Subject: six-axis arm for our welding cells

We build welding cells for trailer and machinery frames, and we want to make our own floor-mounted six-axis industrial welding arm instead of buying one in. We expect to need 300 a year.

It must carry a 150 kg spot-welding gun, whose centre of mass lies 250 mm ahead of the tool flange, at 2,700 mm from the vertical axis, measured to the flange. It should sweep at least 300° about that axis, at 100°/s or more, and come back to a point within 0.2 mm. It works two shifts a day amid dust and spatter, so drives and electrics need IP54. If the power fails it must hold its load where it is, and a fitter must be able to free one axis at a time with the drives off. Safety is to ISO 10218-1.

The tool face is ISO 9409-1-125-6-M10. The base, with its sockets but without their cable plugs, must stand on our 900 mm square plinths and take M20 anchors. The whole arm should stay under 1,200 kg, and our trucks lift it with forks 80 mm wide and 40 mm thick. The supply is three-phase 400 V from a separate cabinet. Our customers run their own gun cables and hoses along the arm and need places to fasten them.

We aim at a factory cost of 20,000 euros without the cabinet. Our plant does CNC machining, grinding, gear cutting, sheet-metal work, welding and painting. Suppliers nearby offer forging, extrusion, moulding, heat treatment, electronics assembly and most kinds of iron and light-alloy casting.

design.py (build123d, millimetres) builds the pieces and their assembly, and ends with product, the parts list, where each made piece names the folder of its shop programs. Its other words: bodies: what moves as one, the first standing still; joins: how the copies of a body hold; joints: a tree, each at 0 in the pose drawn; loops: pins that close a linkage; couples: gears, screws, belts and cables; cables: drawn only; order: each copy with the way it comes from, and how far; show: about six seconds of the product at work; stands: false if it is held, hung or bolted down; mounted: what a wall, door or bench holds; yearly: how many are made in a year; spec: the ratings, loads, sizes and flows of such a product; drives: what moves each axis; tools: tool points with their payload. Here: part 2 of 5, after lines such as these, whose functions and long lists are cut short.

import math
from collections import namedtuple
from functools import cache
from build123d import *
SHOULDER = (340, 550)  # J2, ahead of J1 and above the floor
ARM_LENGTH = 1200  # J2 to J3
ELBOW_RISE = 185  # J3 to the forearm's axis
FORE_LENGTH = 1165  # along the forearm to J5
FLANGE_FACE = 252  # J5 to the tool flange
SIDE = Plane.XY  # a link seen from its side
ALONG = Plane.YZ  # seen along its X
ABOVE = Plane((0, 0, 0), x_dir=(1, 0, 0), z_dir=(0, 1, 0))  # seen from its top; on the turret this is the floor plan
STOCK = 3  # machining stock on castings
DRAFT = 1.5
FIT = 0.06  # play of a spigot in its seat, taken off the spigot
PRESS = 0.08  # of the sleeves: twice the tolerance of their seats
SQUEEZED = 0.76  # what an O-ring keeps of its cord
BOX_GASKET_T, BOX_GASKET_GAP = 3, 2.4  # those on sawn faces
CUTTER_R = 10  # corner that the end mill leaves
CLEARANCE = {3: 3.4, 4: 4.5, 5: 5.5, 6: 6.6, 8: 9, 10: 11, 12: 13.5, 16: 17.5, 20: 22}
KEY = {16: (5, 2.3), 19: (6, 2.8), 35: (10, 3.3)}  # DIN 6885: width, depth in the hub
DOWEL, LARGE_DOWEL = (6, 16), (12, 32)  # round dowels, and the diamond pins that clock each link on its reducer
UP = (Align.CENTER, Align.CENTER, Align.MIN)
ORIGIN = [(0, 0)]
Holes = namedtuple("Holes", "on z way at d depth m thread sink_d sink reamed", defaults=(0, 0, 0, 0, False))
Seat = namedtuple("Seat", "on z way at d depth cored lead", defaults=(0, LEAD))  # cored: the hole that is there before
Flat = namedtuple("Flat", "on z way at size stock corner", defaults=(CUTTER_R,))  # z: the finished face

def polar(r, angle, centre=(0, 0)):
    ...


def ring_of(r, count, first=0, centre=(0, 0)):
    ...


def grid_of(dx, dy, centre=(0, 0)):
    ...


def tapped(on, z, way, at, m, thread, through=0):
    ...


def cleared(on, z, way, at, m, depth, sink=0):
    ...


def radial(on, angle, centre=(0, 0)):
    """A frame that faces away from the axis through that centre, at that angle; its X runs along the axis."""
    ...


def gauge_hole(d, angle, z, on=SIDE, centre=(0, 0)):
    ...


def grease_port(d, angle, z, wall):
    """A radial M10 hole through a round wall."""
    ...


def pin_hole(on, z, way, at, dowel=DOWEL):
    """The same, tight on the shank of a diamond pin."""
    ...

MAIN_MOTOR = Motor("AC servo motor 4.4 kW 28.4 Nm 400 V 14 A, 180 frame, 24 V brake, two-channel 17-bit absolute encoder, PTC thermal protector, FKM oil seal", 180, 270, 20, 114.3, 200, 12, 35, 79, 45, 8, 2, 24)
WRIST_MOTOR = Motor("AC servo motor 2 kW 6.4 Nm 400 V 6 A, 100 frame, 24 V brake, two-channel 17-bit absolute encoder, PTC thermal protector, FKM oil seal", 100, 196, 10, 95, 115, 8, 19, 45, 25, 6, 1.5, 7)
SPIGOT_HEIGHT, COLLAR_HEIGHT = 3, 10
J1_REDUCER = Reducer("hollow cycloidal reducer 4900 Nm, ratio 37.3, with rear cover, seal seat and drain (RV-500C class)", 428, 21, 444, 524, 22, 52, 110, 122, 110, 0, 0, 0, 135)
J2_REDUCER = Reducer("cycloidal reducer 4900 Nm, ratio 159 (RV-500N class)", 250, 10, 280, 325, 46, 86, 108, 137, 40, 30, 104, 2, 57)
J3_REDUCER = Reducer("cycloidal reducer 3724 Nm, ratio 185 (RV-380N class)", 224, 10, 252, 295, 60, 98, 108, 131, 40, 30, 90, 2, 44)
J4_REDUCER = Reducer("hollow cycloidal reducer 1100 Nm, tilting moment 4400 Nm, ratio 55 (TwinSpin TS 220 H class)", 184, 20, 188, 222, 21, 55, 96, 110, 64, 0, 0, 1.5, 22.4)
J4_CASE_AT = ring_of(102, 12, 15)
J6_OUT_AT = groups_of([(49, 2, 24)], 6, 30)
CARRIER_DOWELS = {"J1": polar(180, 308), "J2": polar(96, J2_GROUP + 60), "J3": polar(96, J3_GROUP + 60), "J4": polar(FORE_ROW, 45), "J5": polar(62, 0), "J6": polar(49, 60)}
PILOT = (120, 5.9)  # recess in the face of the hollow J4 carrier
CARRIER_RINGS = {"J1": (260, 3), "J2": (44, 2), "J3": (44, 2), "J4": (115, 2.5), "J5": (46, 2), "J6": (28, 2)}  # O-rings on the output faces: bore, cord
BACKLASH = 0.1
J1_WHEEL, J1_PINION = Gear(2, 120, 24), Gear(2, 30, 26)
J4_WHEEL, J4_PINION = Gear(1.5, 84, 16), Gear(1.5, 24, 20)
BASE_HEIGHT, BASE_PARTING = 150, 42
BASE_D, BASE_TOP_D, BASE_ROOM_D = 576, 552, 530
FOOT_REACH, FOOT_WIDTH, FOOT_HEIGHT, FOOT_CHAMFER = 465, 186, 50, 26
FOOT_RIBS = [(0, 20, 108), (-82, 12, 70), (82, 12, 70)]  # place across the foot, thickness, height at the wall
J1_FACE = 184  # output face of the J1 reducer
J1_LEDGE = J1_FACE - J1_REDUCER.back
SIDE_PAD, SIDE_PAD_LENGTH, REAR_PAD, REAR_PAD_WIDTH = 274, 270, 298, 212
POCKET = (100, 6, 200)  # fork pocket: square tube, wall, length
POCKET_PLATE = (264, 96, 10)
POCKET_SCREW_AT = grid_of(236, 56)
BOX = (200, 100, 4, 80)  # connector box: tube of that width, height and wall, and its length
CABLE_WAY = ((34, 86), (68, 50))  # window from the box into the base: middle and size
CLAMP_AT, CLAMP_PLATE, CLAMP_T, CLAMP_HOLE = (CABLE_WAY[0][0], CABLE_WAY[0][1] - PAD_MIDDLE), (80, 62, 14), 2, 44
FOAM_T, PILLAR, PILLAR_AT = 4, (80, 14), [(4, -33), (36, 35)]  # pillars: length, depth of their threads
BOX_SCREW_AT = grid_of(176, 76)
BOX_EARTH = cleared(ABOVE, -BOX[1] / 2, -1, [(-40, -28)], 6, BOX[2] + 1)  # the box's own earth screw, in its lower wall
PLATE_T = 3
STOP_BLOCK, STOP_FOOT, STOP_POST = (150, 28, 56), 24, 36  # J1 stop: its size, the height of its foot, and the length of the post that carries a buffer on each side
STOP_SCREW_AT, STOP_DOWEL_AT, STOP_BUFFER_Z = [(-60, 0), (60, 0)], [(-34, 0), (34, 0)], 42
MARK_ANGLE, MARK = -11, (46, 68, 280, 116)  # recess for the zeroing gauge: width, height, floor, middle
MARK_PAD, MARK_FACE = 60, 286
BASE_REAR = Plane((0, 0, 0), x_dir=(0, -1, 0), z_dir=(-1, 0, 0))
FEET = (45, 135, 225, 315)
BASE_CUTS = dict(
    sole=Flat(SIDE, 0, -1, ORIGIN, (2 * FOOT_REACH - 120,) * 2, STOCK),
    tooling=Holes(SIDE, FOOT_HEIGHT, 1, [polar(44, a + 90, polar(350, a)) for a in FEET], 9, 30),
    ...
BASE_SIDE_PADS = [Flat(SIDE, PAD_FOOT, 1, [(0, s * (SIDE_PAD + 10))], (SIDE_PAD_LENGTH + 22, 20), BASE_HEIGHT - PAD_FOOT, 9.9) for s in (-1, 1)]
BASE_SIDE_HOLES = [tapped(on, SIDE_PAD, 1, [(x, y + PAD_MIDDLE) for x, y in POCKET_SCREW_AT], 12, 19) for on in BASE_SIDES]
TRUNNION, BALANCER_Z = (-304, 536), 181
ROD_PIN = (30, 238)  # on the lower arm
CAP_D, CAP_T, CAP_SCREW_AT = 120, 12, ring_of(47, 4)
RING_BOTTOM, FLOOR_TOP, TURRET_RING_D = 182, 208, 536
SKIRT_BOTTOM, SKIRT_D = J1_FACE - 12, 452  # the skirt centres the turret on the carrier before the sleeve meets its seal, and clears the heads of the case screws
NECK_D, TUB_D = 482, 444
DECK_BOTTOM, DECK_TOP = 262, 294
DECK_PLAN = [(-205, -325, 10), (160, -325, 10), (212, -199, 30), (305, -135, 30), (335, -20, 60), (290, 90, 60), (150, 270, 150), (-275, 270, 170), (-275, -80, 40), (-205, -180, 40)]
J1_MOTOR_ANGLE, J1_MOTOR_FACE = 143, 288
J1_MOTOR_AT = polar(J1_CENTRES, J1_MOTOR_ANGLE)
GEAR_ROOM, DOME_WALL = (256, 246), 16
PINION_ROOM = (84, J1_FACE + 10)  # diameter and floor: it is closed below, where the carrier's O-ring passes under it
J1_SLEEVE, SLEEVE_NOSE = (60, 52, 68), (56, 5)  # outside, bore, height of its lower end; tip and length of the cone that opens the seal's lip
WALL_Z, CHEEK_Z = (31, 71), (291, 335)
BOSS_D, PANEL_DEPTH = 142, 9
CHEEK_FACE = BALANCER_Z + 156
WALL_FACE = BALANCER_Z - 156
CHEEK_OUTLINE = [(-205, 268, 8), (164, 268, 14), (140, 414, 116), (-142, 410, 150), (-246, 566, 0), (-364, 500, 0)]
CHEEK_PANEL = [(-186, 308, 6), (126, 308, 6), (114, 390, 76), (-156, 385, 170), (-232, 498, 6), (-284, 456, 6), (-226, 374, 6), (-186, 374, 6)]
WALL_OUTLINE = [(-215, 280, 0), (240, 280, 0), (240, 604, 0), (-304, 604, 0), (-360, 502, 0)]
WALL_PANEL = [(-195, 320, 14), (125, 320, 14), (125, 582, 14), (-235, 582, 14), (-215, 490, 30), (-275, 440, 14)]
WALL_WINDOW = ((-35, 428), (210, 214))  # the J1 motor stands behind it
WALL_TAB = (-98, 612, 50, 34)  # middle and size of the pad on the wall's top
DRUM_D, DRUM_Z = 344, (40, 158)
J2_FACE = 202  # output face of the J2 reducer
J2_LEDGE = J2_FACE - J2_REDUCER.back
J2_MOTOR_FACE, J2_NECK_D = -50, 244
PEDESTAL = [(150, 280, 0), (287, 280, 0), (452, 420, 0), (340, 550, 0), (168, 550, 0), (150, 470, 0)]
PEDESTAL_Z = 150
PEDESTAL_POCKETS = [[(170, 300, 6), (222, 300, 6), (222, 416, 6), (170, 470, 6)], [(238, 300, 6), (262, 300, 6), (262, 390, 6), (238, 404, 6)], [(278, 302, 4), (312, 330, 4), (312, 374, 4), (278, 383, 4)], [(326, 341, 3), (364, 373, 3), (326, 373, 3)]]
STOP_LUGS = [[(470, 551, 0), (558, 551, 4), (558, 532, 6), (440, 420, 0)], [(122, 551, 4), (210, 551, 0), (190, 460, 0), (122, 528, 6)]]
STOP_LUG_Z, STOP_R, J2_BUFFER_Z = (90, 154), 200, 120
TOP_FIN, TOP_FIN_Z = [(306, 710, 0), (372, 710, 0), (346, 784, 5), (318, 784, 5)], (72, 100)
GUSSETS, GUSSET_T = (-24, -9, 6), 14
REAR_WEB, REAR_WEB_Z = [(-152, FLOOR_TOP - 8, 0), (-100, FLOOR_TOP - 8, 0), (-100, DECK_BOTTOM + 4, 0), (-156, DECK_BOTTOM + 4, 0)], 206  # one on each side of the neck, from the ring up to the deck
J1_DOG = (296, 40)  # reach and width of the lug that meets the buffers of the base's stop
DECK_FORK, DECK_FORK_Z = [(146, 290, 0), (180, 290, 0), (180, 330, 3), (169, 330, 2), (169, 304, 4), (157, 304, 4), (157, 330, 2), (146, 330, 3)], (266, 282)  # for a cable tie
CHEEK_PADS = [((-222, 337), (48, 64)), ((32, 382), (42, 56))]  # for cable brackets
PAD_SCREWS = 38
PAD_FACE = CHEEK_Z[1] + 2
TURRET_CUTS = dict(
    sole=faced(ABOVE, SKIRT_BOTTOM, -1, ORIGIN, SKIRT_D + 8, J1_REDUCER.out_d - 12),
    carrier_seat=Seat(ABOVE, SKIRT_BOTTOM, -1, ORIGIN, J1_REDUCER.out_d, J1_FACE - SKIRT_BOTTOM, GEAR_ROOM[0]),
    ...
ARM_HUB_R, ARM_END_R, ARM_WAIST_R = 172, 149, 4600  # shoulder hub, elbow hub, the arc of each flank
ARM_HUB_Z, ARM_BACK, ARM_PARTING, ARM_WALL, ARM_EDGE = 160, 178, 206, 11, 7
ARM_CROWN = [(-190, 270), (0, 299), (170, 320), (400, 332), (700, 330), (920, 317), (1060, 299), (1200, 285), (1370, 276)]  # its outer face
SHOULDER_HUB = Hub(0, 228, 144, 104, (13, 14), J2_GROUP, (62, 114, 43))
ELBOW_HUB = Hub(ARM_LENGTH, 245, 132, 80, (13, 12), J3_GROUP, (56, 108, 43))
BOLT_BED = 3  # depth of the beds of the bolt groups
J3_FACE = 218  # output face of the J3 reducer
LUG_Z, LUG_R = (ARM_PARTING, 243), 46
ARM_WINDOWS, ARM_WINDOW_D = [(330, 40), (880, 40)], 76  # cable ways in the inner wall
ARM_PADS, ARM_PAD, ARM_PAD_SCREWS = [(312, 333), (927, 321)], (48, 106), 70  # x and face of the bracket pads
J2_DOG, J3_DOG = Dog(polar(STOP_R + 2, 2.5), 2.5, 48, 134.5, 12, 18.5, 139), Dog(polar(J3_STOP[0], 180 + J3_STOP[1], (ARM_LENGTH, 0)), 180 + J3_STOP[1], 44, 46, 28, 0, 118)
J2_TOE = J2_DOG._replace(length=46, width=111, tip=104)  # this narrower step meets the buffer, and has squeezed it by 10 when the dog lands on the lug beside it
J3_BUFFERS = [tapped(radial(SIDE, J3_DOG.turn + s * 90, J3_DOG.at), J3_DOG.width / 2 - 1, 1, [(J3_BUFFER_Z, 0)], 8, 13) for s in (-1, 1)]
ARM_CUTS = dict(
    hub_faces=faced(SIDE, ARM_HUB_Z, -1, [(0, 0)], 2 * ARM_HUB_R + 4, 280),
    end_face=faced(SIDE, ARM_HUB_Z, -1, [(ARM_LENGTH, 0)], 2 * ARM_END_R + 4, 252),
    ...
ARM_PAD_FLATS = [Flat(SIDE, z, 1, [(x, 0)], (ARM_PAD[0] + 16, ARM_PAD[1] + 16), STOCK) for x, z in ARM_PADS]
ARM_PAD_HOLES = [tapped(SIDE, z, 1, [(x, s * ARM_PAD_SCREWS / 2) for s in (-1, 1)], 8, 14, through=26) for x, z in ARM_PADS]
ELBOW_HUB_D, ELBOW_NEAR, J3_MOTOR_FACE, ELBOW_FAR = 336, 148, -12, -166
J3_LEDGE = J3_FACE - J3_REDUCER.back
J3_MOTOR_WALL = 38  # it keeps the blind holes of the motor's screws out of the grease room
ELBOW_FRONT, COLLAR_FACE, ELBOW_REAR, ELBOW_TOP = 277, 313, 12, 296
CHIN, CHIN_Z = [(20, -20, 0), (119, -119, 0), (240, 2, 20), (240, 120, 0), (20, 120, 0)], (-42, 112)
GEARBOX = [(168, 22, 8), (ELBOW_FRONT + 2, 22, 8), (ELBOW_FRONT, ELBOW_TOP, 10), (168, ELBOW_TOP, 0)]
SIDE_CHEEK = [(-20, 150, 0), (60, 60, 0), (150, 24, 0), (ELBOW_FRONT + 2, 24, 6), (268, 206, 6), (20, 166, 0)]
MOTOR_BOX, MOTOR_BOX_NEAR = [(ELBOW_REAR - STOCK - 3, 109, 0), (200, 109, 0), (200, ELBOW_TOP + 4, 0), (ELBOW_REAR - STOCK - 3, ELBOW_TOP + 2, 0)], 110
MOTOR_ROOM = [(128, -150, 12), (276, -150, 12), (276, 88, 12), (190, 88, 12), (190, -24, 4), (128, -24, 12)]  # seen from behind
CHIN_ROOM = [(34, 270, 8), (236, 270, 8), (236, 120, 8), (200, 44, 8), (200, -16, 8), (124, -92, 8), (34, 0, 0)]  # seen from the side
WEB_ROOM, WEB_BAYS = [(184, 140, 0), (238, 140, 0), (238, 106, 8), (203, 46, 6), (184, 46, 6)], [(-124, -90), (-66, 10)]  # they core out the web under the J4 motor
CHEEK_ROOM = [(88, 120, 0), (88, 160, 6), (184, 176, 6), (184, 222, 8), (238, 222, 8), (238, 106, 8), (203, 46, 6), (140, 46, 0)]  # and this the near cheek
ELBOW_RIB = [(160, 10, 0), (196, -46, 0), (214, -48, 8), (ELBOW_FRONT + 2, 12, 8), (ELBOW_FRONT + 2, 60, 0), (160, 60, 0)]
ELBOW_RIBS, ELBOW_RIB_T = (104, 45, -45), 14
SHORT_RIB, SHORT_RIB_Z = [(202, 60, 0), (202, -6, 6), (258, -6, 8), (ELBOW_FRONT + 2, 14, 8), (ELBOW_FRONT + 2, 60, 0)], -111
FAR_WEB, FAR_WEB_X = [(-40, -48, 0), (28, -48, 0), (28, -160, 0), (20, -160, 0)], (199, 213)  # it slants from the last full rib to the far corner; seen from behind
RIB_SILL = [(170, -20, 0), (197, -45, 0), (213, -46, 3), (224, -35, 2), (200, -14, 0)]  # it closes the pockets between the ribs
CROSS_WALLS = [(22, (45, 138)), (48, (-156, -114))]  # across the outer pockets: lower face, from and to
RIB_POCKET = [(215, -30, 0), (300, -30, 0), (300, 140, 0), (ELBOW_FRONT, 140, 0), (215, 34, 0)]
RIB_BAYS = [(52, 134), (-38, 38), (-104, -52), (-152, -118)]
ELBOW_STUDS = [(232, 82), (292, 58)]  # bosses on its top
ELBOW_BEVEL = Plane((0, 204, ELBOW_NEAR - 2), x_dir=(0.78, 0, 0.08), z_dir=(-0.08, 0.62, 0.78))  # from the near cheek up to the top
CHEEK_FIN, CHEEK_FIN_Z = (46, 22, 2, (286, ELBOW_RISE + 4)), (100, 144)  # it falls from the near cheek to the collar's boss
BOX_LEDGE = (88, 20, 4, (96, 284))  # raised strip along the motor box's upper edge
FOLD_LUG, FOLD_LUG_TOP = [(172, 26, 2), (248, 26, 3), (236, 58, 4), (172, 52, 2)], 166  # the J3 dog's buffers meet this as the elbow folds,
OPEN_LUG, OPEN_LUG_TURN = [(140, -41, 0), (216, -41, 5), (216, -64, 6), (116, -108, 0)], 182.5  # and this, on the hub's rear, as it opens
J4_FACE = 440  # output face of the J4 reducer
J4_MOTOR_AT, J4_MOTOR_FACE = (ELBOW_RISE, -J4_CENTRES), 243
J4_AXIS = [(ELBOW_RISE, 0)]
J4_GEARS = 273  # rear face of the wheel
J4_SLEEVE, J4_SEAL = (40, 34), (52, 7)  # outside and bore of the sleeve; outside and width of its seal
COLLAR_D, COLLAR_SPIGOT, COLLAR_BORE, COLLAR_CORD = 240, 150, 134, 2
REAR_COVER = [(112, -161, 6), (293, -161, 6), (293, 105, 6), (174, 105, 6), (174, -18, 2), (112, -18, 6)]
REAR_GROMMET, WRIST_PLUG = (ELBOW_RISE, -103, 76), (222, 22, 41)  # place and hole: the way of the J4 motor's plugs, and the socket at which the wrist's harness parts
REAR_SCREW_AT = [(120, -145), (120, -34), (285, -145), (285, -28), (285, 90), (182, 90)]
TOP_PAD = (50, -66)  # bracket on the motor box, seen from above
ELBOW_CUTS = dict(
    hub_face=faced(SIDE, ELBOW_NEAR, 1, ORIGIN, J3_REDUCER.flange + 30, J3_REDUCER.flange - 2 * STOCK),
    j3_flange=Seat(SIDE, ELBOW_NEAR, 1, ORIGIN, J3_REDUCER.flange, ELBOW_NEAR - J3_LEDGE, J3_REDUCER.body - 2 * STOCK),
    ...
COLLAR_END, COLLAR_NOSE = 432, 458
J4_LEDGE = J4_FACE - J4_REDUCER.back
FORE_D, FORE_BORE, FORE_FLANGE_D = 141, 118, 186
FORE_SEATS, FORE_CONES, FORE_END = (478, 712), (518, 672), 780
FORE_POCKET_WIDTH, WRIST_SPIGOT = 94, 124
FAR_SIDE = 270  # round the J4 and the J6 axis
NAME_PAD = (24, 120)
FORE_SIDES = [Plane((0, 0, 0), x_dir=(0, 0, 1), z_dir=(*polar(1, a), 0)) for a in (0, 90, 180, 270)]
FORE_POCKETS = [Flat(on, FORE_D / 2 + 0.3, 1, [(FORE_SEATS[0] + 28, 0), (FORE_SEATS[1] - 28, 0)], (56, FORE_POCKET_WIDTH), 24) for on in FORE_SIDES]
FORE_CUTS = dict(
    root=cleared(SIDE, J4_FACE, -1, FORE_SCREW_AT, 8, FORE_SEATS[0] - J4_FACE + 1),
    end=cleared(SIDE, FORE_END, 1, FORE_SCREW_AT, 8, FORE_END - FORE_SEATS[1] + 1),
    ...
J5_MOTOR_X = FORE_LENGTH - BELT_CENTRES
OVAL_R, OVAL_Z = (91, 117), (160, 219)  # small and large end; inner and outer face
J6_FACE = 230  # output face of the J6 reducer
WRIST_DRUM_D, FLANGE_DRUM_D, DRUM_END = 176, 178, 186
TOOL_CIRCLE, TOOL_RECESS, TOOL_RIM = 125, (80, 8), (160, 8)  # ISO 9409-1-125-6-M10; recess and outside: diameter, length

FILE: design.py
FLANGE_CUTS = dict(
    ring=Holes(SIDE, J6_FACE, -1, ORIGIN, CARRIER_RINGS["J6"][0] + 2 * CARRIER_RINGS["J6"][1], SQUEEZED * CARRIER_RINGS["J6"][1]),
    screws=cleared(SIDE, FLANGE_FACE, 1, J6_OUT_AT, 8, 26, 9),
    tool=tapped(SIDE, FLANGE_FACE, 1, ring_of(TOOL_CIRCLE / 2, 6), 10, 13),
    dowel=Holes(SIDE, FLANGE_FACE, 1, [polar(TOOL_CIRCLE / 2, 30)], 10, 12, reamed=True),
    carrier_dowel=pin_hole(SIDE, J6_FACE, -1, [CARRIER_DOWELS["J6"]]),
    gauge=gauge_hole(FLANGE_DRUM_D, FAR_SIDE, J6_FACE + 8),
)

# ---------------------------------------------------------------- cable brackets: Z-shaped, foot on z = 0 along -X from the riser
SHEET_T, BEND_R = 3, 3
Bracket = namedtuple("Bracket", "foot foot_y riser riser_y top top_y corner screw_x screws m ties", defaults=((),))  # ties: holes in its top for cable ties
TIE_HOLE = 5
LOWER_BRACKET = Bracket(42, (-48, 48), 42, (-46, -4), 40, (-68, -4), 6, -26, ARM_PAD_SCREWS, 8)
UPPER_BRACKET = Bracket(42, (-48, 48), 40, (-20, 46), 38, (-20, 52), 6, -26, ARM_PAD_SCREWS, 8)
CHEEK_BRACKET = Bracket(46, (-30, 30), 60, (-28, 18), 46, (-28, 80), 20, -26, PAD_SCREWS, 8, ((22, 34), (22, 58)))
TOP_BRACKET = Bracket(42, (-30, 30), 42, (-28, 28), 42, (-28, 28), 6, -26, PAD_SCREWS, 8)
SWIVEL_BRACKET = Bracket(44, (-25, 25), 84, (-25, 18), 54, (-42, 18), 22, -28, 24, 6)
SWIVEL_PAD, SWIVEL_PAD_AT, SWIVEL_PAD_SCREWS = (44, 54, 8), (30, -12), (30, 42)  # it clamps the strap of a dress pack on the swivel bracket
SWIVEL_PAD_HOLES = cleared(SIDE, SWIVEL_PAD[2], 1, grid_of(*SWIVEL_PAD_SCREWS), 4, SWIVEL_PAD[2] + 1)
SWIVEL_HOLES = tapped(SIDE, SWIVEL_BRACKET.riser, 1, grid_of(*SWIVEL_PAD_SCREWS, SWIVEL_PAD_AT), 4, SHEET_T + 3, through=SHEET_T + 5)
CABLE_TAB = (92, 56, 16)  # flat bracket on the cheek: length, width, screws from its end

# ---------------------------------------------------------------- connector plate and board
POWER_PLUG, SIGNAL_PLUG = (59, 0, 59), (8, 0, 26)  # place on the plate, and hole
BOARD, BOARD_CORNER, BOARD_AT, BOARD_T, STANDOFF = (72, 84), 2, (-43, 0), 1.6, 12
BOARD_SCREW_AT = grid_of(62, 74)
AXIS_BUTTON_AT, ENABLE_BUTTON_AT = [(x, y) for y in (22, 0, -22) for x in (-14, 14)], (-29, 11)
BUTTON_AT = [*AXIS_BUTTON_AT, ENABLE_BUTTON_AT]
BOARD_PLUG_AT = [(27, 18), (27, -18)]  # brakes and encoder cell, on its back
HOLDER_PEGS = (2.64, [(-6, 23.24), (6, -23.24)])  # holes for the pegs of the cell's holder
BUFFER = (30, 22)
PLUG_END, DRAIN_PIPE = 76, 80  # lengths of the wrist's plug, from the cover, and of the J1 drain pipe


# ================================================================ features
def outline(corners):
    """A polygon from corners (x, y, radius)."""
    with BuildSketch() as sketch:
        points = [c[:2] for c in corners]
        anticlockwise = sum(a[0] * b[1] - a[1] * b[0] for a, b in zip(points, points[1:] + points[:1])) > 0
        Polygon(*(points if anticlockwise else points[::-1]), align=None)
        for x, y, r in corners:
            if r:
                fillet(sketch.vertices().sort_by_distance((x, y, 0))[0], r)
    return sketch.sketch


def round_of(d, at=(0, 0)):
    with BuildSketch() as sketch, Locations(at):
        Circle(d / 2)
    return sketch.sketch


def panel(width, height, corner, at=(0, 0), angle=0):
    with BuildSketch() as sketch, Locations(at):
        RectangleRounded(width, height, corner, rotation=angle)
    return sketch.sketch


def two_ends(a, ra, b, rb, flank=0):
    """Two round ends on the X axis, joined by tangents, or by hollow flanks of that radius."""
    if flank:
        x = ((flank + ra) ** 2 - (flank + rb) ** 2 + b * b - a * a) / (2 * (b - a))
        y = math.sqrt((flank + ra) ** 2 - (x - a) ** 2)
        turns = [math.degrees(math.atan2(y, x - c)) for c in (a, b)]
    else:
        turns = [90 + math.degrees(math.asin((rb - ra) / (b - a)))] * 2
    p, q = ([polar(r, s * t, (c, 0)) for s in (1, -1)] for c, r, t in zip((a, b), (ra, rb), turns))
    with BuildSketch() as sketch:
        with BuildLine():
            ThreePointArc(p[0], (a - ra, 0), p[1])
            ThreePointArc(q[1], (b + rb, 0), q[0])
            for k, s in enumerate((1, -1)):
                if flank:
                    ThreePointArc(p[k], (x, s * (y - flank)), q[k])
                else:
                    Line(p[k], q[k])
        make_face()
    return sketch.sketch


def slab(shape, z0, z1, on=SIDE, edge=0):
    """A sketch extruded from z0 to z1, with both rims rounded."""
    with BuildPart() as body:
        extrude(on.offset(z0).location * shape, z1 - z0, dir=on.z_dir)
        if edge:
            ends = body.faces().filter_by(on).sort_by(Axis(on.origin, on.z_dir))
            fillet(ends[0].edges() + ends[-1].edges(), edge)
    return body.part


def drafted(shape, z0, z1, parting, edge=0, draft=DRAFT, on=SIDE):
    """A sketch on the parting, drawn with draft to z0 and to z1, with those rims rounded."""
    halves = []
    for end in sorted({z0, z1} - {parting}):
        with BuildPart() as half:
            extrude(shape, abs(end - parting), dir=(0, 0, 1), taper=draft)
            if edge:
                fillet(half.faces().sort_by(Axis.Z)[-1].edges(), edge)
        halves.append(half.part if end > parting else half.part.mirror(Plane.XY))
    with BuildPart() as body:
        add(halves)
    return on.offset(parting).location * body.part


def revolved(profile, on=SIDE, at=(0, 0)):
    """A profile of (diameter, z) or (diameter, z, radius), turned about the Z of that frame."""
    with BuildPart() as body:
        revolve(Plane.XZ.location * outline([(p[0] / 2, p[1], p[2] if len(p) > 2 else 0) for p in profile]), Axis.Z)
    return on.location * Pos(*at) * body.part


def broken(profile, edge=0.5):
    """The profile of a turned piece, from its bore's lower end outward and up, with every square outside edge chamfered."""
    out = []
    for a, b, c in zip(profile[-1:] + profile[:-1], profile, profile[1:] + profile[:1]):
        u, v = Vector((b[0] - a[0]) / 2, b[1] - a[1]), Vector((c[0] - b[0]) / 2, c[1] - b[1])
        size = min(edge, u.length / 3, v.length / 3)
        u, v = u.normalized(), v.normalized()
        square = b[0] > 0 and u.cross(v).Z > 0.999
        out += [(b[0] - 2 * size * u.X, b[1] - size * u.Y), (b[0] + 2 * size * v.X, b[1] + size * v.Y)] if square else [b]
    return out


def disc(d, z0, z1, at=ORIGIN, on=SIDE, mode=Mode.ADD):
    with Locations([on.location * Pos(x, y, min(z0, z1)) for x, y in at]):
        Cylinder(d / 2, abs(z1 - z0), align=UP, mode=mode)


def block(width, height, z0, z1, at=ORIGIN, on=SIDE, mode=Mode.ADD):
    with Locations([on.location * Pos(x, y, min(z0, z1)) for x, y in at]):
        Box(width, height, abs(z1 - z0), align=UP, mode=mode)


def machine(*features):
    """Cuts faces, seats and holes out of the part in hand."""
    tools = []
    for f in features:
        if isinstance(f, Flat):
            tool = slab(panel(*f.size, f.corner), *sorted((f.z, f.z + f.way * (f.stock + 2))))
        else:
            if isinstance(f, Seat):
                steps = [(f.d + 2 * f.lead, -1), (f.d + 2 * f.lead, 0), (f.d, f.lead), (f.d, f.depth)] if f.lead else [(f.d, -1), (f.d, f.depth)]
            else:
                sizes = [(d, depth) for d, depth in ((f.sink_d, f.sink), (f.m, f.thread), (f.d, f.depth)) if depth]
                steps = [p for (d, end), start in zip(sizes, [-1] + [s[1] for s in sizes]) for p in ((d, start), (d, end))]
            tool = revolved([(d, f.z - f.way * depth) for d, depth in [(0, -1), *steps, (0, f.depth)]])
        tools += [f.on.location * Pos(*p) * tool for p in f.at]
    if tools:
        add(tools, mode=Mode.SUBTRACT)


def keyway(shaft, z0, z1, mode=Mode.SUBTRACT, play=0.0):
    width, depth = KEY[shaft]
    block(shaft / 2 + depth - 4 * play, width - play, z0, z1, [((shaft / 2 + depth - 4 * play) / 2, 0)], mode=mode)


def toothed(gear):
    """The outline of a spur gear with 20 degree involute teeth, one of them on +X."""
    pitch = gear.module * gear.teeth / 2
    base, root, tip = pitch * math.cos(math.radians(20)), pitch - 1.25 * gear.module, pitch + gear.module
    involute = lambda r: math.tan(a := math.acos(min(base / r, 1))) - a
    half = lambda r: math.degrees((math.pi * gear.module - 2 * BACKLASH) / (4 * pitch) + involute(pitch) - involute(r))
    start, step, edges = max(base, root), 360 / gear.teeth, []
    for k in range(gear.teeth):
        rising, falling = ([polar(r, k * step + s * half(r)) for r in (start, (start + tip) / 2, tip)] for s in (-1, 1))
        gap = [polar(r, a) for r, a in ((start, k * step + half(root)), (root, k * step + half(root)), (root, (k + 1) * step - half(root)), (start, (k + 1) * step - half(root)))]
        edges += [Edge.make_three_point_arc(*rising), Edge.make_line(rising[2], falling[2]), Edge.make_three_point_arc(*falling[::-1])]
        edges += [Edge.make_line(p, q) for p, q in zip(gap, gap[1:]) if p != q]
    return Face(Wire(edges))


def tip_d(gear):
    return gear.module * (gear.teeth + 2)


# ================================================================ base
def base_room():
    """The hollow of the base as its core leaves it, with the bay in which the harness dips under the reducer."""
    spigot, flange, top = J1_REDUCER.body - 2 * STOCK, J1_REDUCER.flange - 2 * STOCK, BASE_HEIGHT + STOCK
    (y, z), (width, height) = CABLE_WAY
    with BuildPart() as room:
        add(revolved([(0, -STOCK), (BASE_ROOM_D, -STOCK), (BASE_ROOM_D, 84, 12), (spigot, 104), (spigot, J1_LEDGE + STOCK), (flange, J1_LEDGE + STOCK), (flange, top), (0, top)]))
        add(slab(outline([(14 - REAR_PAD, -STOCK, 0), (-230, -STOCK, 0), (-230, 92, 0), (-262, 96, 4), (-270, z + height / 2 + 2, 4), (14 - REAR_PAD, z + height / 2 + 2, 4)]), y - width / 2 - 2, y + width / 2 + 2, Plane.XZ))
        add(slab(panel(width, height, 10, (y, z)), REAR_PAD - 18, REAR_PAD + 12, BASE_REAR))
    return room.part


def base_outside():
    top, half, tip = BASE_HEIGHT + STOCK, FOOT_WIDTH / 2, FOOT_REACH - FOOT_CHAMFER
    plan = outline([(180, -half, 0), (tip, -half, 14), (FOOT_REACH, FOOT_CHAMFER - half, 14), (FOOT_REACH, half - FOOT_CHAMFER, 14), (tip, half, 14), (180, half, 0)])
    with BuildPart() as foot:
        add(drafted(plan, -STOCK, BASE_PARTING, BASE_PARTING, draft=2))
        add(drafted(plan, BASE_PARTING, FOOT_HEIGHT, BASE_PARTING, 5, 2))
        for y, thickness, height in FOOT_RIBS:
            with BuildPart() as rib:
                add(drafted(panel(170, thickness, 4, (315, y)), BASE_PARTING, height + 20, BASE_PARTING, draft=2))
                split(bisect_by=Plane((385, 0, FOOT_HEIGHT - 1), z_dir=(height - FOOT_HEIGHT, 0, 105)), keep=Keep.BOTTOM)
        add(drafted(panel(84, FOOT_WIDTH - 50, 16, (342, 0)), -STOCK - 1, 26, -STOCK - 1, 6, 6), mode=Mode.SUBTRACT)
    with BuildPart() as base:
        add(revolved([(0, -STOCK), (BASE_D - 4, -STOCK), (BASE_D, BASE_PARTING), (BASE_TOP_D, top), (0, top)]))
        with Locations([Rot(0, 0, a) for a in FEET]):
            add(foot.part)
        add(drafted(panel(SIDE_PAD_LENGTH, 2 * (SIDE_PAD + STOCK + 2), 8), BASE_PARTING, top, BASE_PARTING, draft=1.2))
        add(drafted(panel(100, REAR_PAD_WIDTH, 8, (-REAR_PAD - STOCK - 2 + 50, 0)), -STOCK, top, BASE_PARTING, draft=1.2))
        add(Rot(0, 0, MARK_ANGLE) * drafted(panel(40, MARK_PAD, 4, (MARK_FACE - 19, 0)), BASE_PARTING, top, BASE_PARTING))
        add(Rot(0, 0, MARK_ANGLE) * drafted(panel(24, MARK[0], 4, (MARK[2] + 11, 0)), BASE_HEIGHT - MARK[1], top + 1, top + 1), mode=Mode.SUBTRACT)
    return base.part


@cache
def cast_base():
    with BuildPart() as base:
        add(base_outside())
        add(base_room(), mode=Mode.SUBTRACT)
    return base.part


def make_base():
    with BuildPart() as base:
        add(cast_base())
        machine(*BASE_SIDE_PADS, *BASE_CUTS.values(), *BASE_SIDE_HOLES)
    return base.part


def box_tube(width, height, wall, length):
    with BuildPart() as tube:
        add(slab(panel(width, height, 2 * wall), 0, length))
        add(slab(panel(width - 2 * wall, height - 2 * wall, wall), 0, length), mode=Mode.SUBTRACT)
    return tube.part


def make_fork_pocket():
    return box_tube(POCKET[0], *POCKET)


def make_connector_box():
    with BuildPart() as box:
        add(box_tube(*BOX))
        machine(BOX_EARTH)
    return box.part


def plate(shape, thickness, *holes):
    """A flat piece with holes, each kind of them as (diameter, places)."""
    with BuildPart() as piece:
        add(slab(shape, 0, thickness))
        for d, at in holes:
            disc(d, 0, thickness, at, mode=Mode.SUBTRACT)
    return piece.part


def make_pocket_plate():
    return plate(panel(*POCKET_PLATE[:2], 8), POCKET_PLATE[2], (CLEARANCE[12], POCKET_SCREW_AT))


def on_board(points):
    return [(BOARD_AT[0] + x, BOARD_AT[1] + y) for x, y in points]


def make_connector_plate():
    plugs = [(d, [(x, y)]) for x, y, d in (POWER_PLUG, SIGNAL_PLUG)]
    return plate(panel(*BOX[:2], 2 * BOX[2]), PLATE_T, (CLEARANCE[6], BOX_SCREW_AT + PILLAR_AT), (4.2, on_board(BOARD_SCREW_AT)), (13, on_board(BUTTON_AT)), *plugs)


def make_clamp_plate():
    x, y = PILLAR_AT[1]
    with BuildSketch() as sketch:
        add(panel(*CLAMP_PLATE, CLAMP_AT))
        add(outline([(x - 28, y - 26, 0), (x + 28, y - 26, 0), (x + 7, y + 8, 6), (x - 7, y + 8, 6)]))
    return plate(sketch.sketch, CLAMP_T, (CLAMP_HOLE, [CLAMP_AT]), (6, PILLAR_AT))


def make_clamp_gasket():
    return plate(panel(*CLAMP_PLATE, CLAMP_AT), FOAM_T, (CLAMP_HOLE + 6, [CLAMP_AT]))


def make_box_gasket():
    with BuildPart() as gasket:
        add(plate(panel(*BOX[:2], 2 * BOX[2]), BOX_GASKET_T, (CLEARANCE[6], BOX_SCREW_AT)))
        add(slab(panel(BOX[0] - 12, BOX[1] - 12, 34), 0, BOX_GASKET_T), mode=Mode.SUBTRACT)
    return gasket.part


def make_brake_board():
    return plate(panel(*BOARD, BOARD_CORNER), BOARD_T, (3.2, BOARD_SCREW_AT), HOLDER_PEGS)


STOP_STEP = (STOP_BLOCK[0] - STOP_POST) / 2 + CUTTER_R
STOP_CUTS = dict(
    steps=Flat(SIDE, STOP_FOOT, 1, [(s * (STOP_POST + STOP_STEP) / 2, 0) for s in (-1, 1)], (STOP_STEP, STOP_BLOCK[1] + 2 * CUTTER_R + 2), STOP_BLOCK[2] - STOP_FOOT),
    screws=cleared(SIDE, STOP_FOOT, 1, STOP_SCREW_AT, 12, STOP_FOOT + 1, 6),
    dowels=Holes(SIDE, 0, -1, STOP_DOWEL_AT, LARGE_DOWEL[0], LARGE_DOWEL[1] / 2, reamed=True),
)
J1_BUFFERS = [tapped(ALONG, way * STOP_POST / 2, way, [(0, STOP_BUFFER_Z)], 8, 13, through=STOP_POST / 2 + 1) for way in (1, -1)]


def make_stop_block():
    with BuildPart() as stop:
        Box(*STOP_BLOCK, align=UP)
        machine(*STOP_CUTS.values(), *J1_BUFFERS)
    return stop.part


# ================================================================ gears and sleeves of the hollow joints
J1_WHEEL_BORE, J4_WHEEL_BORE = 75, 50
J1_WHEEL_HOLES = cleared(SIDE, J1_WHEEL.width, 1, ring_of(49, 6), 8, J1_WHEEL.width + 1)
J4_WHEEL_HOLES = cleared(SIDE, J4_WHEEL.width, 1, ring_of(32, 6), 5, J4_WHEEL.width + 1)


J1_PINION_HUB, J4_PINION_HUB = 52, 30


def wheel(gear, bore, holes):
    with BuildPart() as piece:
        extrude(toothed(gear), gear.width, dir=(0, 0, 1))
        machine(Seat(SIDE, gear.width, 1, ORIGIN, bore, gear.width), holes)
    return piece.part


def pinion(gear, hub, motor):
    """It bears on the shaft's collar and stands 1 beyond the shaft's end, where a washer holds it."""
    end = motor.reach + 1
    with BuildPart() as piece:
        extrude(Pos(0, 0, end) * toothed(gear), gear.width, dir=(0, 0, -1))
        disc(hub, COLLAR_HEIGHT, end - gear.width)
        machine(Seat(SIDE, COLLAR_HEIGHT, -1, ORIGIN, motor.shaft, end - COLLAR_HEIGHT))
        keyway(motor.shaft, 0, end)
    return piece.part


def make_j1_wheel():
    return wheel(J1_WHEEL, J1_WHEEL_BORE, J1_WHEEL_HOLES)


def make_j4_wheel():
    return wheel(J4_WHEEL, J4_WHEEL_BORE, J4_WHEEL_HOLES)


def make_j1_pinion():
    return pinion(J1_PINION, J1_PINION_HUB, MAIN_MOTOR)


def make_j4_pinion():
    return pinion(J4_PINION, J4_PINION_HUB, WRIST_MOTOR)


J1_SLEEVE_TOP = GEAR_ROOM[1] + DOME_WALL + 8
FORE_ROOT = J4_FACE + 16  # inner face of the wall that holds the J4 sleeve
J1_SLEEVE_PROFILE = broken([(J1_SLEEVE[1], J1_SLEEVE[2]), (SLEEVE_NOSE[0], J1_SLEEVE[2]), (J1_SLEEVE[0], J1_SLEEVE[2] + SLEEVE_NOSE[1]), (J1_SLEEVE[0], GEAR_ROOM[1] - 4), (J1_SLEEVE[0] + 5, GEAR_ROOM[1] - 4),
                            (J1_SLEEVE[0] + 5, GEAR_ROOM[1]), (J1_SLEEVE[0] + PRESS, GEAR_ROOM[1]), (J1_SLEEVE[0] + PRESS, J1_SLEEVE_TOP), (J1_SLEEVE[1], J1_SLEEVE_TOP)], 0.8)
J4_SLEEVE_PROFILE = broken([(J4_SLEEVE[1], J4_MOTOR_FACE + 2), (J4_SLEEVE[0] - 0.1, J4_MOTOR_FACE + 2), (J4_SLEEVE[0] - 0.1, J4_FACE - 6), (J4_SLEEVE[0] + PRESS, J4_FACE - 4), (J4_SLEEVE[0] + PRESS, FORE_ROOT),
                            (J4_SLEEVE[0] + 5, FORE_ROOT), (J4_SLEEVE[0] + 5, FORE_ROOT + 4), (J4_SLEEVE[1], FORE_ROOT + 4)], 0.8)


def turned(profile, *holes):
    with BuildPart() as piece:
        add(revolved(profile))
        machine(*holes)
    return piece.part


def make_j1_sleeve():
    return turned(J1_SLEEVE_PROFILE)


def make_j4_sleeve():
    return turned(J4_SLEEVE_PROFILE)


# ================================================================ turret
def turret_deck():
    """Ring, tub and deck, with the dome over the J1 gears."""
    dome = GEAR_ROOM[1] + DOME_WALL
    with BuildPart() as deck:
        add(revolved([(0, J1_FACE - STOCK), (J1_REDUCER.out_d - 2 * STOCK, J1_FACE - STOCK, 3), (J1_REDUCER.out_d - 2 * STOCK, SKIRT_BOTTOM - STOCK), (SKIRT_D, SKIRT_BOTTOM - STOCK), (SKIRT_D + 2, RING_BOTTOM, 3),
                      (TURRET_RING_D - 4, RING_BOTTOM), (TURRET_RING_D, RING_BOTTOM + 2), (TURRET_RING_D, FLOOR_TOP - 2, 8), (NECK_D, FLOOR_TOP + 4, 12), (NECK_D, DECK_BOTTOM + 8), (0, DECK_BOTTOM + 8)], ABOVE))
        add(slab(outline(DECK_PLAN), DECK_BOTTOM, DECK_TOP, ABOVE, 6))
        for angle in GUSSETS:
            add(Rot(0, angle, 0) * slab(outline([(230, FLOOR_TOP - 8, 0), (264, FLOOR_TOP - 8, 0), (304, DECK_BOTTOM + 4, 0), (230, DECK_BOTTOM + 4, 0)]), -GUSSET_T / 2, GUSSET_T / 2))
        add([slab(outline(REAR_WEB), z - GUSSET_T / 2, z + GUSSET_T / 2) for z in (-REAR_WEB_Z, REAR_WEB_Z)])
        add(slab(panel(60, J1_DOG[1], 6, (J1_DOG[0] - 30, 0)), RING_BOTTOM + 1, FLOOR_TOP - 3, ABOVE))
        add(slab(outline(DECK_FORK), *DECK_FORK_Z))
        add(revolved([(0, FLOOR_TOP), (TUB_D - 14, FLOOR_TOP), (TUB_D, FLOOR_TOP + 7), (TUB_D, DECK_TOP + 1), (0, DECK_TOP + 1)], ABOVE), mode=Mode.SUBTRACT)
        add(revolved([(0, FLOOR_TOP - 4), (GEAR_ROOM[0] + 2 * DOME_WALL, FLOOR_TOP - 4), (GEAR_ROOM[0] + 2 * DOME_WALL, dome - 9), (GEAR_ROOM[0] + 2 * DOME_WALL - 18, dome), (90, dome), (80, dome + 8), (0, dome + 8)], ABOVE))
        add(slab(panel(196, 196, 10, J1_MOTOR_AT), J1_MOTOR_FACE + STOCK, DECK_TOP + 1, ABOVE), mode=Mode.SUBTRACT)
        add(slab(panel(186, 186, 20, J1_MOTOR_AT), dome - 12, J1_MOTOR_FACE + STOCK, ABOVE))
        disc(PINION_ROOM[0] + 2 * DOME_WALL, FLOOR_TOP - 4, dome, [J1_MOTOR_AT], ABOVE)
        disc(J1_SLEEVE[0] - 2 * STOCK, 170, 290, on=ABOVE, mode=Mode.SUBTRACT)
        disc(*PINION_ROOM, DECK_TOP + 1, [J1_MOTOR_AT], ABOVE, Mode.SUBTRACT)
    return deck.part


def turret_cheek():
    """The balancer's outer bearer."""
    with BuildPart() as cheek:
        add(drafted(outline(CHEEK_OUTLINE), *CHEEK_Z, CHEEK_Z[0], 8, 2))
        add(revolved([(0, CHEEK_Z[0]), (BOSS_D + 2, CHEEK_Z[0]), (BOSS_D - 2, CHEEK_FACE + 1, 6), (CAP_D + 4, CHEEK_FACE + 1), (CAP_D + 2, CHEEK_FACE + STOCK), (0, CHEEK_FACE + STOCK)], at=TRUNNION))
        add(drafted(outline(CHEEK_PANEL), CHEEK_Z[1] - PANEL_DEPTH, CHEEK_Z[1] + 1, CHEEK_Z[1] + 1, draft=10), mode=Mode.SUBTRACT)
        for at, size in CHEEK_PADS:
            add(drafted(panel(*size, 8, at), CHEEK_Z[0] + 10, PAD_FACE, CHEEK_Z[0] + 10, draft=2))
    return cheek.part


def turret_wall():
    """The wall from the inner trunnion to the shoulder, with pedestal, drum and motor neck."""
    middle = sum(WALL_Z) / 2
    with BuildPart() as wall:
        add(drafted(outline(WALL_OUTLINE), *WALL_Z, middle, 6, 2))
        add(revolved([(0, WALL_FACE - STOCK), (CAP_D + 6, WALL_FACE - STOCK), (BOSS_D - 2, WALL_Z[0] + 1), (BOSS_D + 1, middle), (BOSS_D - 2, WALL_Z[1] - 2), (BOSS_D - 6, WALL_Z[1]), (0, WALL_Z[1])], at=TRUNNION))
        add(drafted(outline(WALL_PANEL), WALL_Z[1] - PANEL_DEPTH, WALL_Z[1] + 1, WALL_Z[1] + 1, draft=10), mode=Mode.SUBTRACT)
        add(drafted(outline(WALL_PANEL), WALL_Z[0] - 1, WALL_Z[0] + PANEL_DEPTH, WALL_Z[0] - 1, draft=10), mode=Mode.SUBTRACT)
        add(slab(panel(*WALL_WINDOW[1], 26, WALL_WINDOW[0]), 0, 2 * middle), mode=Mode.SUBTRACT)
        add(drafted(panel(*WALL_TAB[2:], 5, WALL_TAB[:2]), middle - 14, middle + 14, middle, draft=3))
        add(drafted(outline(PEDESTAL), DRUM_Z[0], PEDESTAL_Z, middle))
        for corners in PEDESTAL_POCKETS:
            add(slab(outline(corners), WALL_Z[1] + 1, PEDESTAL_Z + 1), mode=Mode.SUBTRACT)
        for corners in STOP_LUGS:
            add(slab(outline(corners), *STOP_LUG_Z))
        add(slab(outline(TOP_FIN), *TOP_FIN_Z, edge=3))
        add(revolved([(0, J2_MOTOR_FACE - STOCK), (J2_NECK_D - 4, J2_MOTOR_FACE - STOCK), (J2_NECK_D, -14), (DRUM_D - 50, DRUM_Z[0] - 4), (DRUM_D - 8, DRUM_Z[0] - 4), (DRUM_D + 3, DRUM_Z[0] + 2), (DRUM_D + 4, middle),
                      (DRUM_D - 1, DRUM_Z[1] + STOCK), (0, DRUM_Z[1] + STOCK)], at=SHOULDER))
    return wall.part

def shoulder_room():
    flange, body = J2_REDUCER.flange - 2 * STOCK, J2_REDUCER.body
    return revolved([(0, J2_MOTOR_FACE - 30), (84, J2_MOTOR_FACE - 30), (84, J2_MOTOR_FACE + 32), (190, J2_MOTOR_FACE + 34), (body - 24, 56), (body - 24, J2_LEDGE - 23), (body - 2 * STOCK, J2_LEDGE - 23),
                     (body - 2 * STOCK, J2_LEDGE + STOCK), (flange, J2_LEDGE + STOCK), (flange, DRUM_Z[1] + 30), (0, DRUM_Z[1] + 30)], at=SHOULDER)


@cache
def cast_turret():
    with BuildPart() as turret:
        add(turret_deck())
        add(turret_wall())
        add(slab(outline([(-206, FLOOR_TOP - 4, 0), (206, FLOOR_TOP - 4, 0), (226, DECK_TOP - 8, 0), (-226, DECK_TOP - 8, 0)]), WALL_Z[0] + 12, WALL_Z[1] - 6))  # the wall's root
        add(revolved([(0, 170), (GEAR_ROOM[0], 170), (GEAR_ROOM[0], GEAR_ROOM[1] - 3), (GEAR_ROOM[0] - 6, GEAR_ROOM[1]), (0, GEAR_ROOM[1])], ABOVE), mode=Mode.SUBTRACT)
        add(turret_cheek())
        add(shoulder_room(), mode=Mode.SUBTRACT)
    return turret.part


def make_turret():
    with BuildPart() as turret:
        add(cast_turret())
        machine(*TURRET_CUTS.values())
    return turret.part


# ================================================================ lower arm
def crown(drop=0):
    """All that lies under the arm's outer face, or that much deeper."""
    with BuildSketch() as side:
        with BuildLine():
            points = [(x, z - drop) for x, z in ARM_CROWN]
            Spline(*points)
            Polyline(points[-1], (points[-1][0], 0), (points[0][0], 0), points[0])
        make_face()
    return slab(side.sketch, -300, 300, Plane.XZ)


def arm_room():
    """The hollow between the hubs, with its two windows."""
    with BuildPart() as room:
        add(slab(two_ends(0, ARM_HUB_R - ARM_WALL - 2, ARM_LENGTH, ARM_END_R - ARM_WALL - 2, ARM_WAIST_R + ARM_WALL + 2), ARM_BACK + ARM_WALL, 340))
        add(crown(ARM_WALL), mode=Mode.INTERSECT)
        for hub in (SHOULDER_HUB, ELBOW_HUB):
            disc(2 * (hub.recess_r + 18), 0, 350, [(hub.x, 0)], mode=Mode.SUBTRACT)
        add([slab(panel(76, dog.width + 46, 14, polar(-16, dog.turn, dog.at), dog.turn), 0, ARM_BACK + 30) for dog in (J2_DOG, J3_DOG)], mode=Mode.SUBTRACT)
        disc(ARM_WINDOW_D, ARM_BACK - 40, ARM_BACK + 20, ARM_WINDOWS)
    return room.part


def hub_recess(hub):
    """The dish in the outer face of a hub: centre boss, three ribs, and a bed for each group of bolts."""
    inner, outer, half = hub.rows
    with BuildSketch() as bed:
        Circle(outer)
        Circle(inner, mode=Mode.SUBTRACT)
        Polygon((0, 0), polar(2 * outer, -half), polar(2 * outer, half), align=None, mode=Mode.INTERSECT)
        fillet(bed.vertices(), 10)
    with BuildPart() as recess:
        add(revolved([(0, hub.floor + hub.rib[1] - (2 if hub is SHOULDER_HUB else 6)), (hub.boss_d - 20, hub.floor + hub.rib[1] - (2 if hub is SHOULDER_HUB else 6)), (hub.boss_d - 16, hub.floor + hub.rib[1] + 2),
                      (hub.boss_d - 2, hub.floor + hub.rib[1] + 2, 2), (hub.boss_d + 2, hub.floor, 3), (2 * hub.recess_r, hub.floor, 8), (2 * hub.recess_r + 10, 345), (0, 345)]))
        with Locations([Rot(0, 0, hub.group + 120 * k) for k in range(3)]):
            add(slab(bed.sketch, hub.floor - BOLT_BED, hub.floor + 1))
        rib = drafted(panel(hub.recess_r - hub.boss_d / 2 + 16, hub.rib[0] + 2, 1.5, ((hub.recess_r + hub.boss_d / 2) / 2 + 3, 0)), hub.floor - 1, hub.floor + hub.rib[1], hub.floor - 1, draft=4)
        with Locations([Rot(0, 0, hub.group + 60 + 120 * k) for k in range(3)]):
            add(rib, mode=Mode.SUBTRACT)
    return Pos(hub.x, 0) * recess.part


def dog_outline(dog, root=0, more=0):
    near, far = -dog.length / 2 - root, dog.length / 2 + more
    half = lambda x: dog.width / 2 + more + x * math.tan(math.radians(dog.splay))
    return Pos(*dog.at) * Rot(0, 0, dog.turn) * outline([(x, s * half(x), 5 + more) for x, s in ((near, -1), (far, -1), (far, 1), (near, 1))])


def arm_outside():
    with BuildPart() as arm:
        add(drafted(two_ends(0, ARM_HUB_R, ARM_LENGTH, ARM_END_R, ARM_WAIST_R), ARM_BACK, 345, ARM_PARTING))
        add(crown(), mode=Mode.INTERSECT)
        fillet(arm.faces().sort_by(SortBy.AREA).filter_by(GeomType.PLANE, reverse=True)[-1].edges(), ARM_EDGE)
        for x, r in ((0, ARM_HUB_R), (ARM_LENGTH, ARM_END_R)):
            add(revolved([(0, ARM_HUB_Z - STOCK), (2 * r - 3.2, ARM_HUB_Z - STOCK), (2 * r - 2, ARM_BACK + 1), (0, ARM_BACK + 1)], at=(x, 0)))
        turn = math.degrees(math.atan2(ROD_PIN[1], ROD_PIN[0]))
        add(Rot(0, 0, turn) * drafted(two_ends(90, 112, math.hypot(*ROD_PIN), LUG_R), LUG_Z[0], LUG_Z[1] - 3, ARM_PARTING, 4, 3))
        add(drafted(round_of(2 * LUG_R - 6, ROD_PIN), LUG_Z[1] - 4, LUG_Z[1] + STOCK, LUG_Z[1] - 4, draft=5))
        for x, z in ARM_PADS:
            add(drafted(panel(ARM_PAD[0] + 2, ARM_PAD[1] + 2, 9, (x, 0)), z - 12, z + STOCK, z - 12, draft=5))
        for dog, stock in ((J2_DOG, 0), (J2_TOE, STOCK), (J3_DOG, STOCK)):
            add(drafted(dog_outline(dog), dog.tip - stock, ARM_BACK + 1, ARM_BACK + 1))
        for dog in (J2_DOG, J3_DOG):
            add(drafted(dog_outline(dog, dog.root - 3, 4), ARM_HUB_Z + 4, ARM_BACK + 1, ARM_BACK + 1, draft=4))
        for hub, unit, face in ((SHOULDER_HUB, J2_REDUCER, J2_FACE), (ELBOW_HUB, J3_REDUCER, J3_FACE)):
            add(hub_recess(hub), mode=Mode.SUBTRACT)
            add(revolved([(0, 150), (unit.body + 9, 150), (unit.body + 5, face - 8, 2), (unit.out_d - 6, face - 8), (unit.out_d - 8, face - STOCK), (0, face - STOCK)], at=(hub.x, 0)), mode=Mode.SUBTRACT)
    return arm.part


@cache
def cast_lower_arm():
    with BuildPart() as arm:
        add(arm_outside())
        add(arm_room(), mode=Mode.SUBTRACT)
    return arm.part


def make_lower_arm():
    with BuildPart() as arm:
        add(cast_lower_arm())
        machine(*ARM_PAD_FLATS, *ARM_CUTS.values(), *ARM_PAD_HOLES, *J3_BUFFERS)
    return arm.part


# ================================================================ elbow housing
def elbow_outside():
    near = ELBOW_NEAR + STOCK
    with BuildPart() as top:
        add(drafted(outline(GEARBOX), ELBOW_FAR, ELBOW_NEAR - 2, 0, 8))
        split(bisect_by=ELBOW_BEVEL, keep=Keep.BOTTOM)
        split(bisect_by=Plane((0, ELBOW_TOP, -128), z_dir=(0, 1, -1)), keep=Keep.BOTTOM)
    with BuildPart() as fin:
        add(drafted(panel(*CHEEK_FIN), *CHEEK_FIN_Z, CHEEK_FIN_Z[0], draft=2))
        split(bisect_by=Plane((ELBOW_FRONT, 0, CHEEK_FIN_Z[1]), z_dir=(1, 0, 1)), keep=Keep.BOTTOM)
    with BuildPart() as elbow:
        add(revolved([(0, J3_MOTOR_FACE - STOCK), (ELBOW_HUB_D - 3, J3_MOTOR_FACE - STOCK, 8), (ELBOW_HUB_D, 0), (ELBOW_HUB_D - 8, ELBOW_NEAR - 1), (J3_REDUCER.flange + 26, ELBOW_NEAR - 1), (J3_REDUCER.flange + 24, near), (0, near)]))
        add(drafted(outline(CHIN), *CHIN_Z, 0))
        add(drafted(panel(200, 200, 14), CHIN_Z[0] - 1, J3_MOTOR_FACE - STOCK, CHIN_Z[0] - 1, draft=4), mode=Mode.SUBTRACT)
        add(top.part)
        add(drafted(outline(SIDE_CHEEK), 90, ELBOW_NEAR - 1.5, 90))
        add(drafted(outline(MOTOR_BOX), ELBOW_FAR + 1, MOTOR_BOX_NEAR, 0, 8))
        add(revolved([(0, ELBOW_FRONT - 30), (COLLAR_D - 16, ELBOW_FRONT - 30), (COLLAR_D - 4, ELBOW_FRONT + 6), (COLLAR_D - 4, COLLAR_FACE + STOCK), (0, COLLAR_FACE + STOCK)], ALONG, J4_AXIS[0]))
        add([slab(outline(RIB_POCKET), *bay) for bay in RIB_BAYS], mode=Mode.SUBTRACT)
        add([slab(outline(ELBOW_RIB), z - ELBOW_RIB_T / 2, z + ELBOW_RIB_T / 2, edge=3) for z in ELBOW_RIBS])
        add(slab(outline(RIB_SILL), ELBOW_RIBS[-1], ELBOW_RIBS[0]))
        add([fin.part, slab(outline(FAR_WEB), *FAR_WEB_X, ALONG), slab(outline(SHORT_RIB), SHORT_RIB_Z - ELBOW_RIB_T / 2, SHORT_RIB_Z + ELBOW_RIB_T / 2, edge=3)])
        add([slab(panel(72, 12, 2, (ELBOW_FRONT - 36, y + 6)), *span) for y, span in CROSS_WALLS])
        add(drafted(outline(FOLD_LUG), ELBOW_NEAR - 6, FOLD_LUG_TOP, ELBOW_NEAR - 6, draft=8))
        add(Rot(0, 0, OPEN_LUG_TURN) * drafted(outline(OPEN_LUG), J3_MOTOR_FACE + 4, ELBOW_NEAR - 2, 0))
        add(drafted(panel(*BOX_LEDGE), MOTOR_BOX_NEAR - 10, MOTOR_BOX_NEAR + 4, MOTOR_BOX_NEAR - 10, draft=6))
        add(revolved([(0, ELBOW_FRONT - 20), (COLLAR_D - 16, ELBOW_FRONT - 20), (COLLAR_D - 5, ELBOW_FRONT + 6), (COLLAR_D - 5, COLLAR_FACE), (0, COLLAR_FACE)], ALONG, J4_AXIS[0]))
        block(220, 400, ELBOW_REAR - 20, ELBOW_REAR, [(282, -30)], ALONG, Mode.SUBTRACT)
        block(70, 160, ELBOW_REAR - 20, ELBOW_REAR, [(138, J3_MOTOR_FACE - STOCK - 80)], ALONG, Mode.SUBTRACT)
        add(slab(panel(48, 72, 8, TOP_PAD), ELBOW_TOP - 10, ELBOW_TOP + 6, ABOVE))
        add([revolved([(0, 270), (34, 270), (30, ELBOW_TOP + 20, 6), (0, ELBOW_TOP + 20)], ABOVE, (x, -z)) for x, z in ELBOW_STUDS])
    return elbow.part


def elbow_rooms():
    """The room of the J3 input, that of the J4 motor, and that of the J4 gears."""
    flange, body = J3_REDUCER.flange - 2 * STOCK, J3_REDUCER.body
    hub = revolved([(0, J3_MOTOR_FACE - 6), (84, J3_MOTOR_FACE - 6), (84, J3_MOTOR_FACE + J3_MOTOR_WALL), (222, J3_MOTOR_FACE + J3_MOTOR_WALL), (body + 2, J3_MOTOR_FACE + 26, 5), (body + 2, 60, 10), (body - 14, 80, 10),
                    (body - 14, J3_LEDGE - 11), (body - 2 * STOCK, J3_LEDGE - 11), (body - 2 * STOCK, J3_LEDGE + STOCK), (flange, J3_LEDGE + STOCK), (flange, ELBOW_NEAR + 6), (0, ELBOW_NEAR + 6)])
    with BuildPart() as chin:
        add(slab(outline(CHIN_ROOM), -8, 84))
        disc(body + 26, -10, 90, mode=Mode.SUBTRACT)
    with BuildPart() as cheek:
        add(slab(outline(CHEEK_ROOM), 70, 128))
        disc(J3_REDUCER.flange + 30, 60, 130, mode=Mode.SUBTRACT)
    with BuildPart() as motor:
        add(slab(outline(MOTOR_ROOM), -4, J4_MOTOR_FACE - STOCK, ALONG))
        add(slab(panel(110, 110, 12, (ELBOW_RISE, 5)), 150, J4_MOTOR_FACE - STOCK, ALONG))
        add([chin.part, cheek.part, *(slab(outline(WEB_ROOM), *bay) for bay in WEB_BAYS)])
    gears = revolved([(0, J4_MOTOR_FACE - 10), (44, J4_MOTOR_FACE - 10), (44, J4_GEARS - 10), (84, J4_GEARS - 10), (88, J4_GEARS - 3), (152, J4_GEARS - 3, 3), (152, COLLAR_FACE - 18, 3), (138, COLLAR_FACE - 11),
                      (138, COLLAR_FACE + 6), (0, COLLAR_FACE + 6)], ALONG, J4_AXIS[0])
    return [hub, motor.part, gears]


@cache
def cast_elbow_housing():
    with BuildPart() as elbow:
        add(elbow_outside())
        for room in elbow_rooms():
            add(room, mode=Mode.SUBTRACT)
    return elbow.part


def make_elbow_housing():
    with BuildPart() as elbow:
        add(cast_elbow_housing())
        machine(*ELBOW_CUTS.values())
    return elbow.part


def make_rear_cover():
    return plate(outline(REAR_COVER), PLATE_T, (CLEARANCE[6], REAR_SCREW_AT), *((d, [(x, y)]) for x, y, d in (REAR_GROMMET, WRIST_PLUG)))


# ================================================================ collar and forearm
COLLAR_PROFILE = broken([(COLLAR_BORE, COLLAR_FACE - 5), (COLLAR_SPIGOT - FIT, COLLAR_FACE - 5), (COLLAR_SPIGOT - FIT, COLLAR_FACE), (COLLAR_D, COLLAR_FACE), (COLLAR_D, COLLAR_END), (J4_REDUCER.flange + 2, COLLAR_END),
                         (J4_REDUCER.flange + 2, J4_LEDGE), (J4_REDUCER.body + 4.2, J4_LEDGE), (J4_REDUCER.body + 4.2, J4_LEDGE - 1.14), (J4_REDUCER.body, J4_LEDGE - 1.14), (J4_REDUCER.body, COLLAR_FACE + 14), (COLLAR_BORE, COLLAR_FACE + 14)], 1)
COLLAR_HOLES = cleared(SIDE, J4_LEDGE, 1, J4_CASE_AT, 8, J4_LEDGE - COLLAR_FACE + 1)
COLLAR_LOCKS = [tapped(radial(SIDE, a), COLLAR_D / 2, 1, [(COLLAR_END - 6, 0)], 5, 11, through=14) for a in (-90, 30, 150)]  # set screws hold the ring
J4_PORT = grease_port(COLLAR_D, FAR_SIDE - 30, COLLAR_FACE + 23, (COLLAR_D - J4_REDUCER.body) // 2)  # outlet; the inlet is the plug in the elbow housing
COLLAR_GAUGE = gauge_hole(COLLAR_D, FAR_SIDE, COLLAR_END - 22)
COLLAR_RING_PROFILE = broken([(FORE_FLANGE_D + 4, COLLAR_END - 12), (J4_REDUCER.flange + 2 - FIT, COLLAR_END - 12), (J4_REDUCER.flange + 2 - FIT, COLLAR_END), (COLLAR_D - 3, COLLAR_END), (COLLAR_D - 3, COLLAR_NOSE - 12),
                              (COLLAR_D - 27, COLLAR_NOSE), (FORE_FLANGE_D + 4, COLLAR_NOSE)], 1)
FORE_PROFILE = broken([(J4_SLEEVE[0], J4_FACE - 4), (PILOT[0] - FIT, J4_FACE - 4), (PILOT[0] - FIT, J4_FACE), (FORE_FLANGE_D, J4_FACE), (FORE_FLANGE_D, FORE_SEATS[0] + 4), (FORE_D, FORE_CONES[0]), (FORE_D, FORE_CONES[1]),
                       (FORE_FLANGE_D - 6, FORE_SEATS[1] - 4), (FORE_FLANGE_D, FORE_END - 30), (FORE_FLANGE_D, FORE_END), (WRIST_SPIGOT - FIT, FORE_END), (WRIST_SPIGOT - FIT, FORE_END + 5), (FORE_BORE - 8, FORE_END + 5),
                       (FORE_BORE - 8, FORE_END - 20), (FORE_BORE, FORE_END - 40), (FORE_BORE, FORE_ROOT + 30), (70, FORE_ROOT), (J4_SLEEVE[0], FORE_ROOT)], 1)


def make_collar():
    return turned(COLLAR_PROFILE, COLLAR_HOLES, J4_PORT, COLLAR_GAUGE, *COLLAR_LOCKS)


def make_collar_ring():
    return turned(COLLAR_RING_PROFILE)


def forearm_body():
    with BuildPart() as fore:
        add(revolved(FORE_PROFILE))
        add(drafted(panel(*NAME_PAD[::-1], 3, (sum(FORE_CONES) / 2, 0)), FORE_D / 2 - 4, FORE_D / 2 + 0.8, FORE_D / 2 - 4, draft=8, on=FORE_SIDES[1]))
    return fore.part


def make_forearm():
    with BuildPart() as fore:
        add(forearm_body())
        machine(*FORE_POCKETS, *FORE_CUTS.values())
    return fore.part


# ================================================================ wrist
def oval(less=0):
    return two_ends(J5_MOTOR_X, OVAL_R[0] - less, FORE_LENGTH, OVAL_R[1] - less)


def wrist_section(z, rear, front, half, corner):
    return Pos(0, 0, z) * panel(front - rear, 2 * half, corner, ((rear + front) / 2, 0))
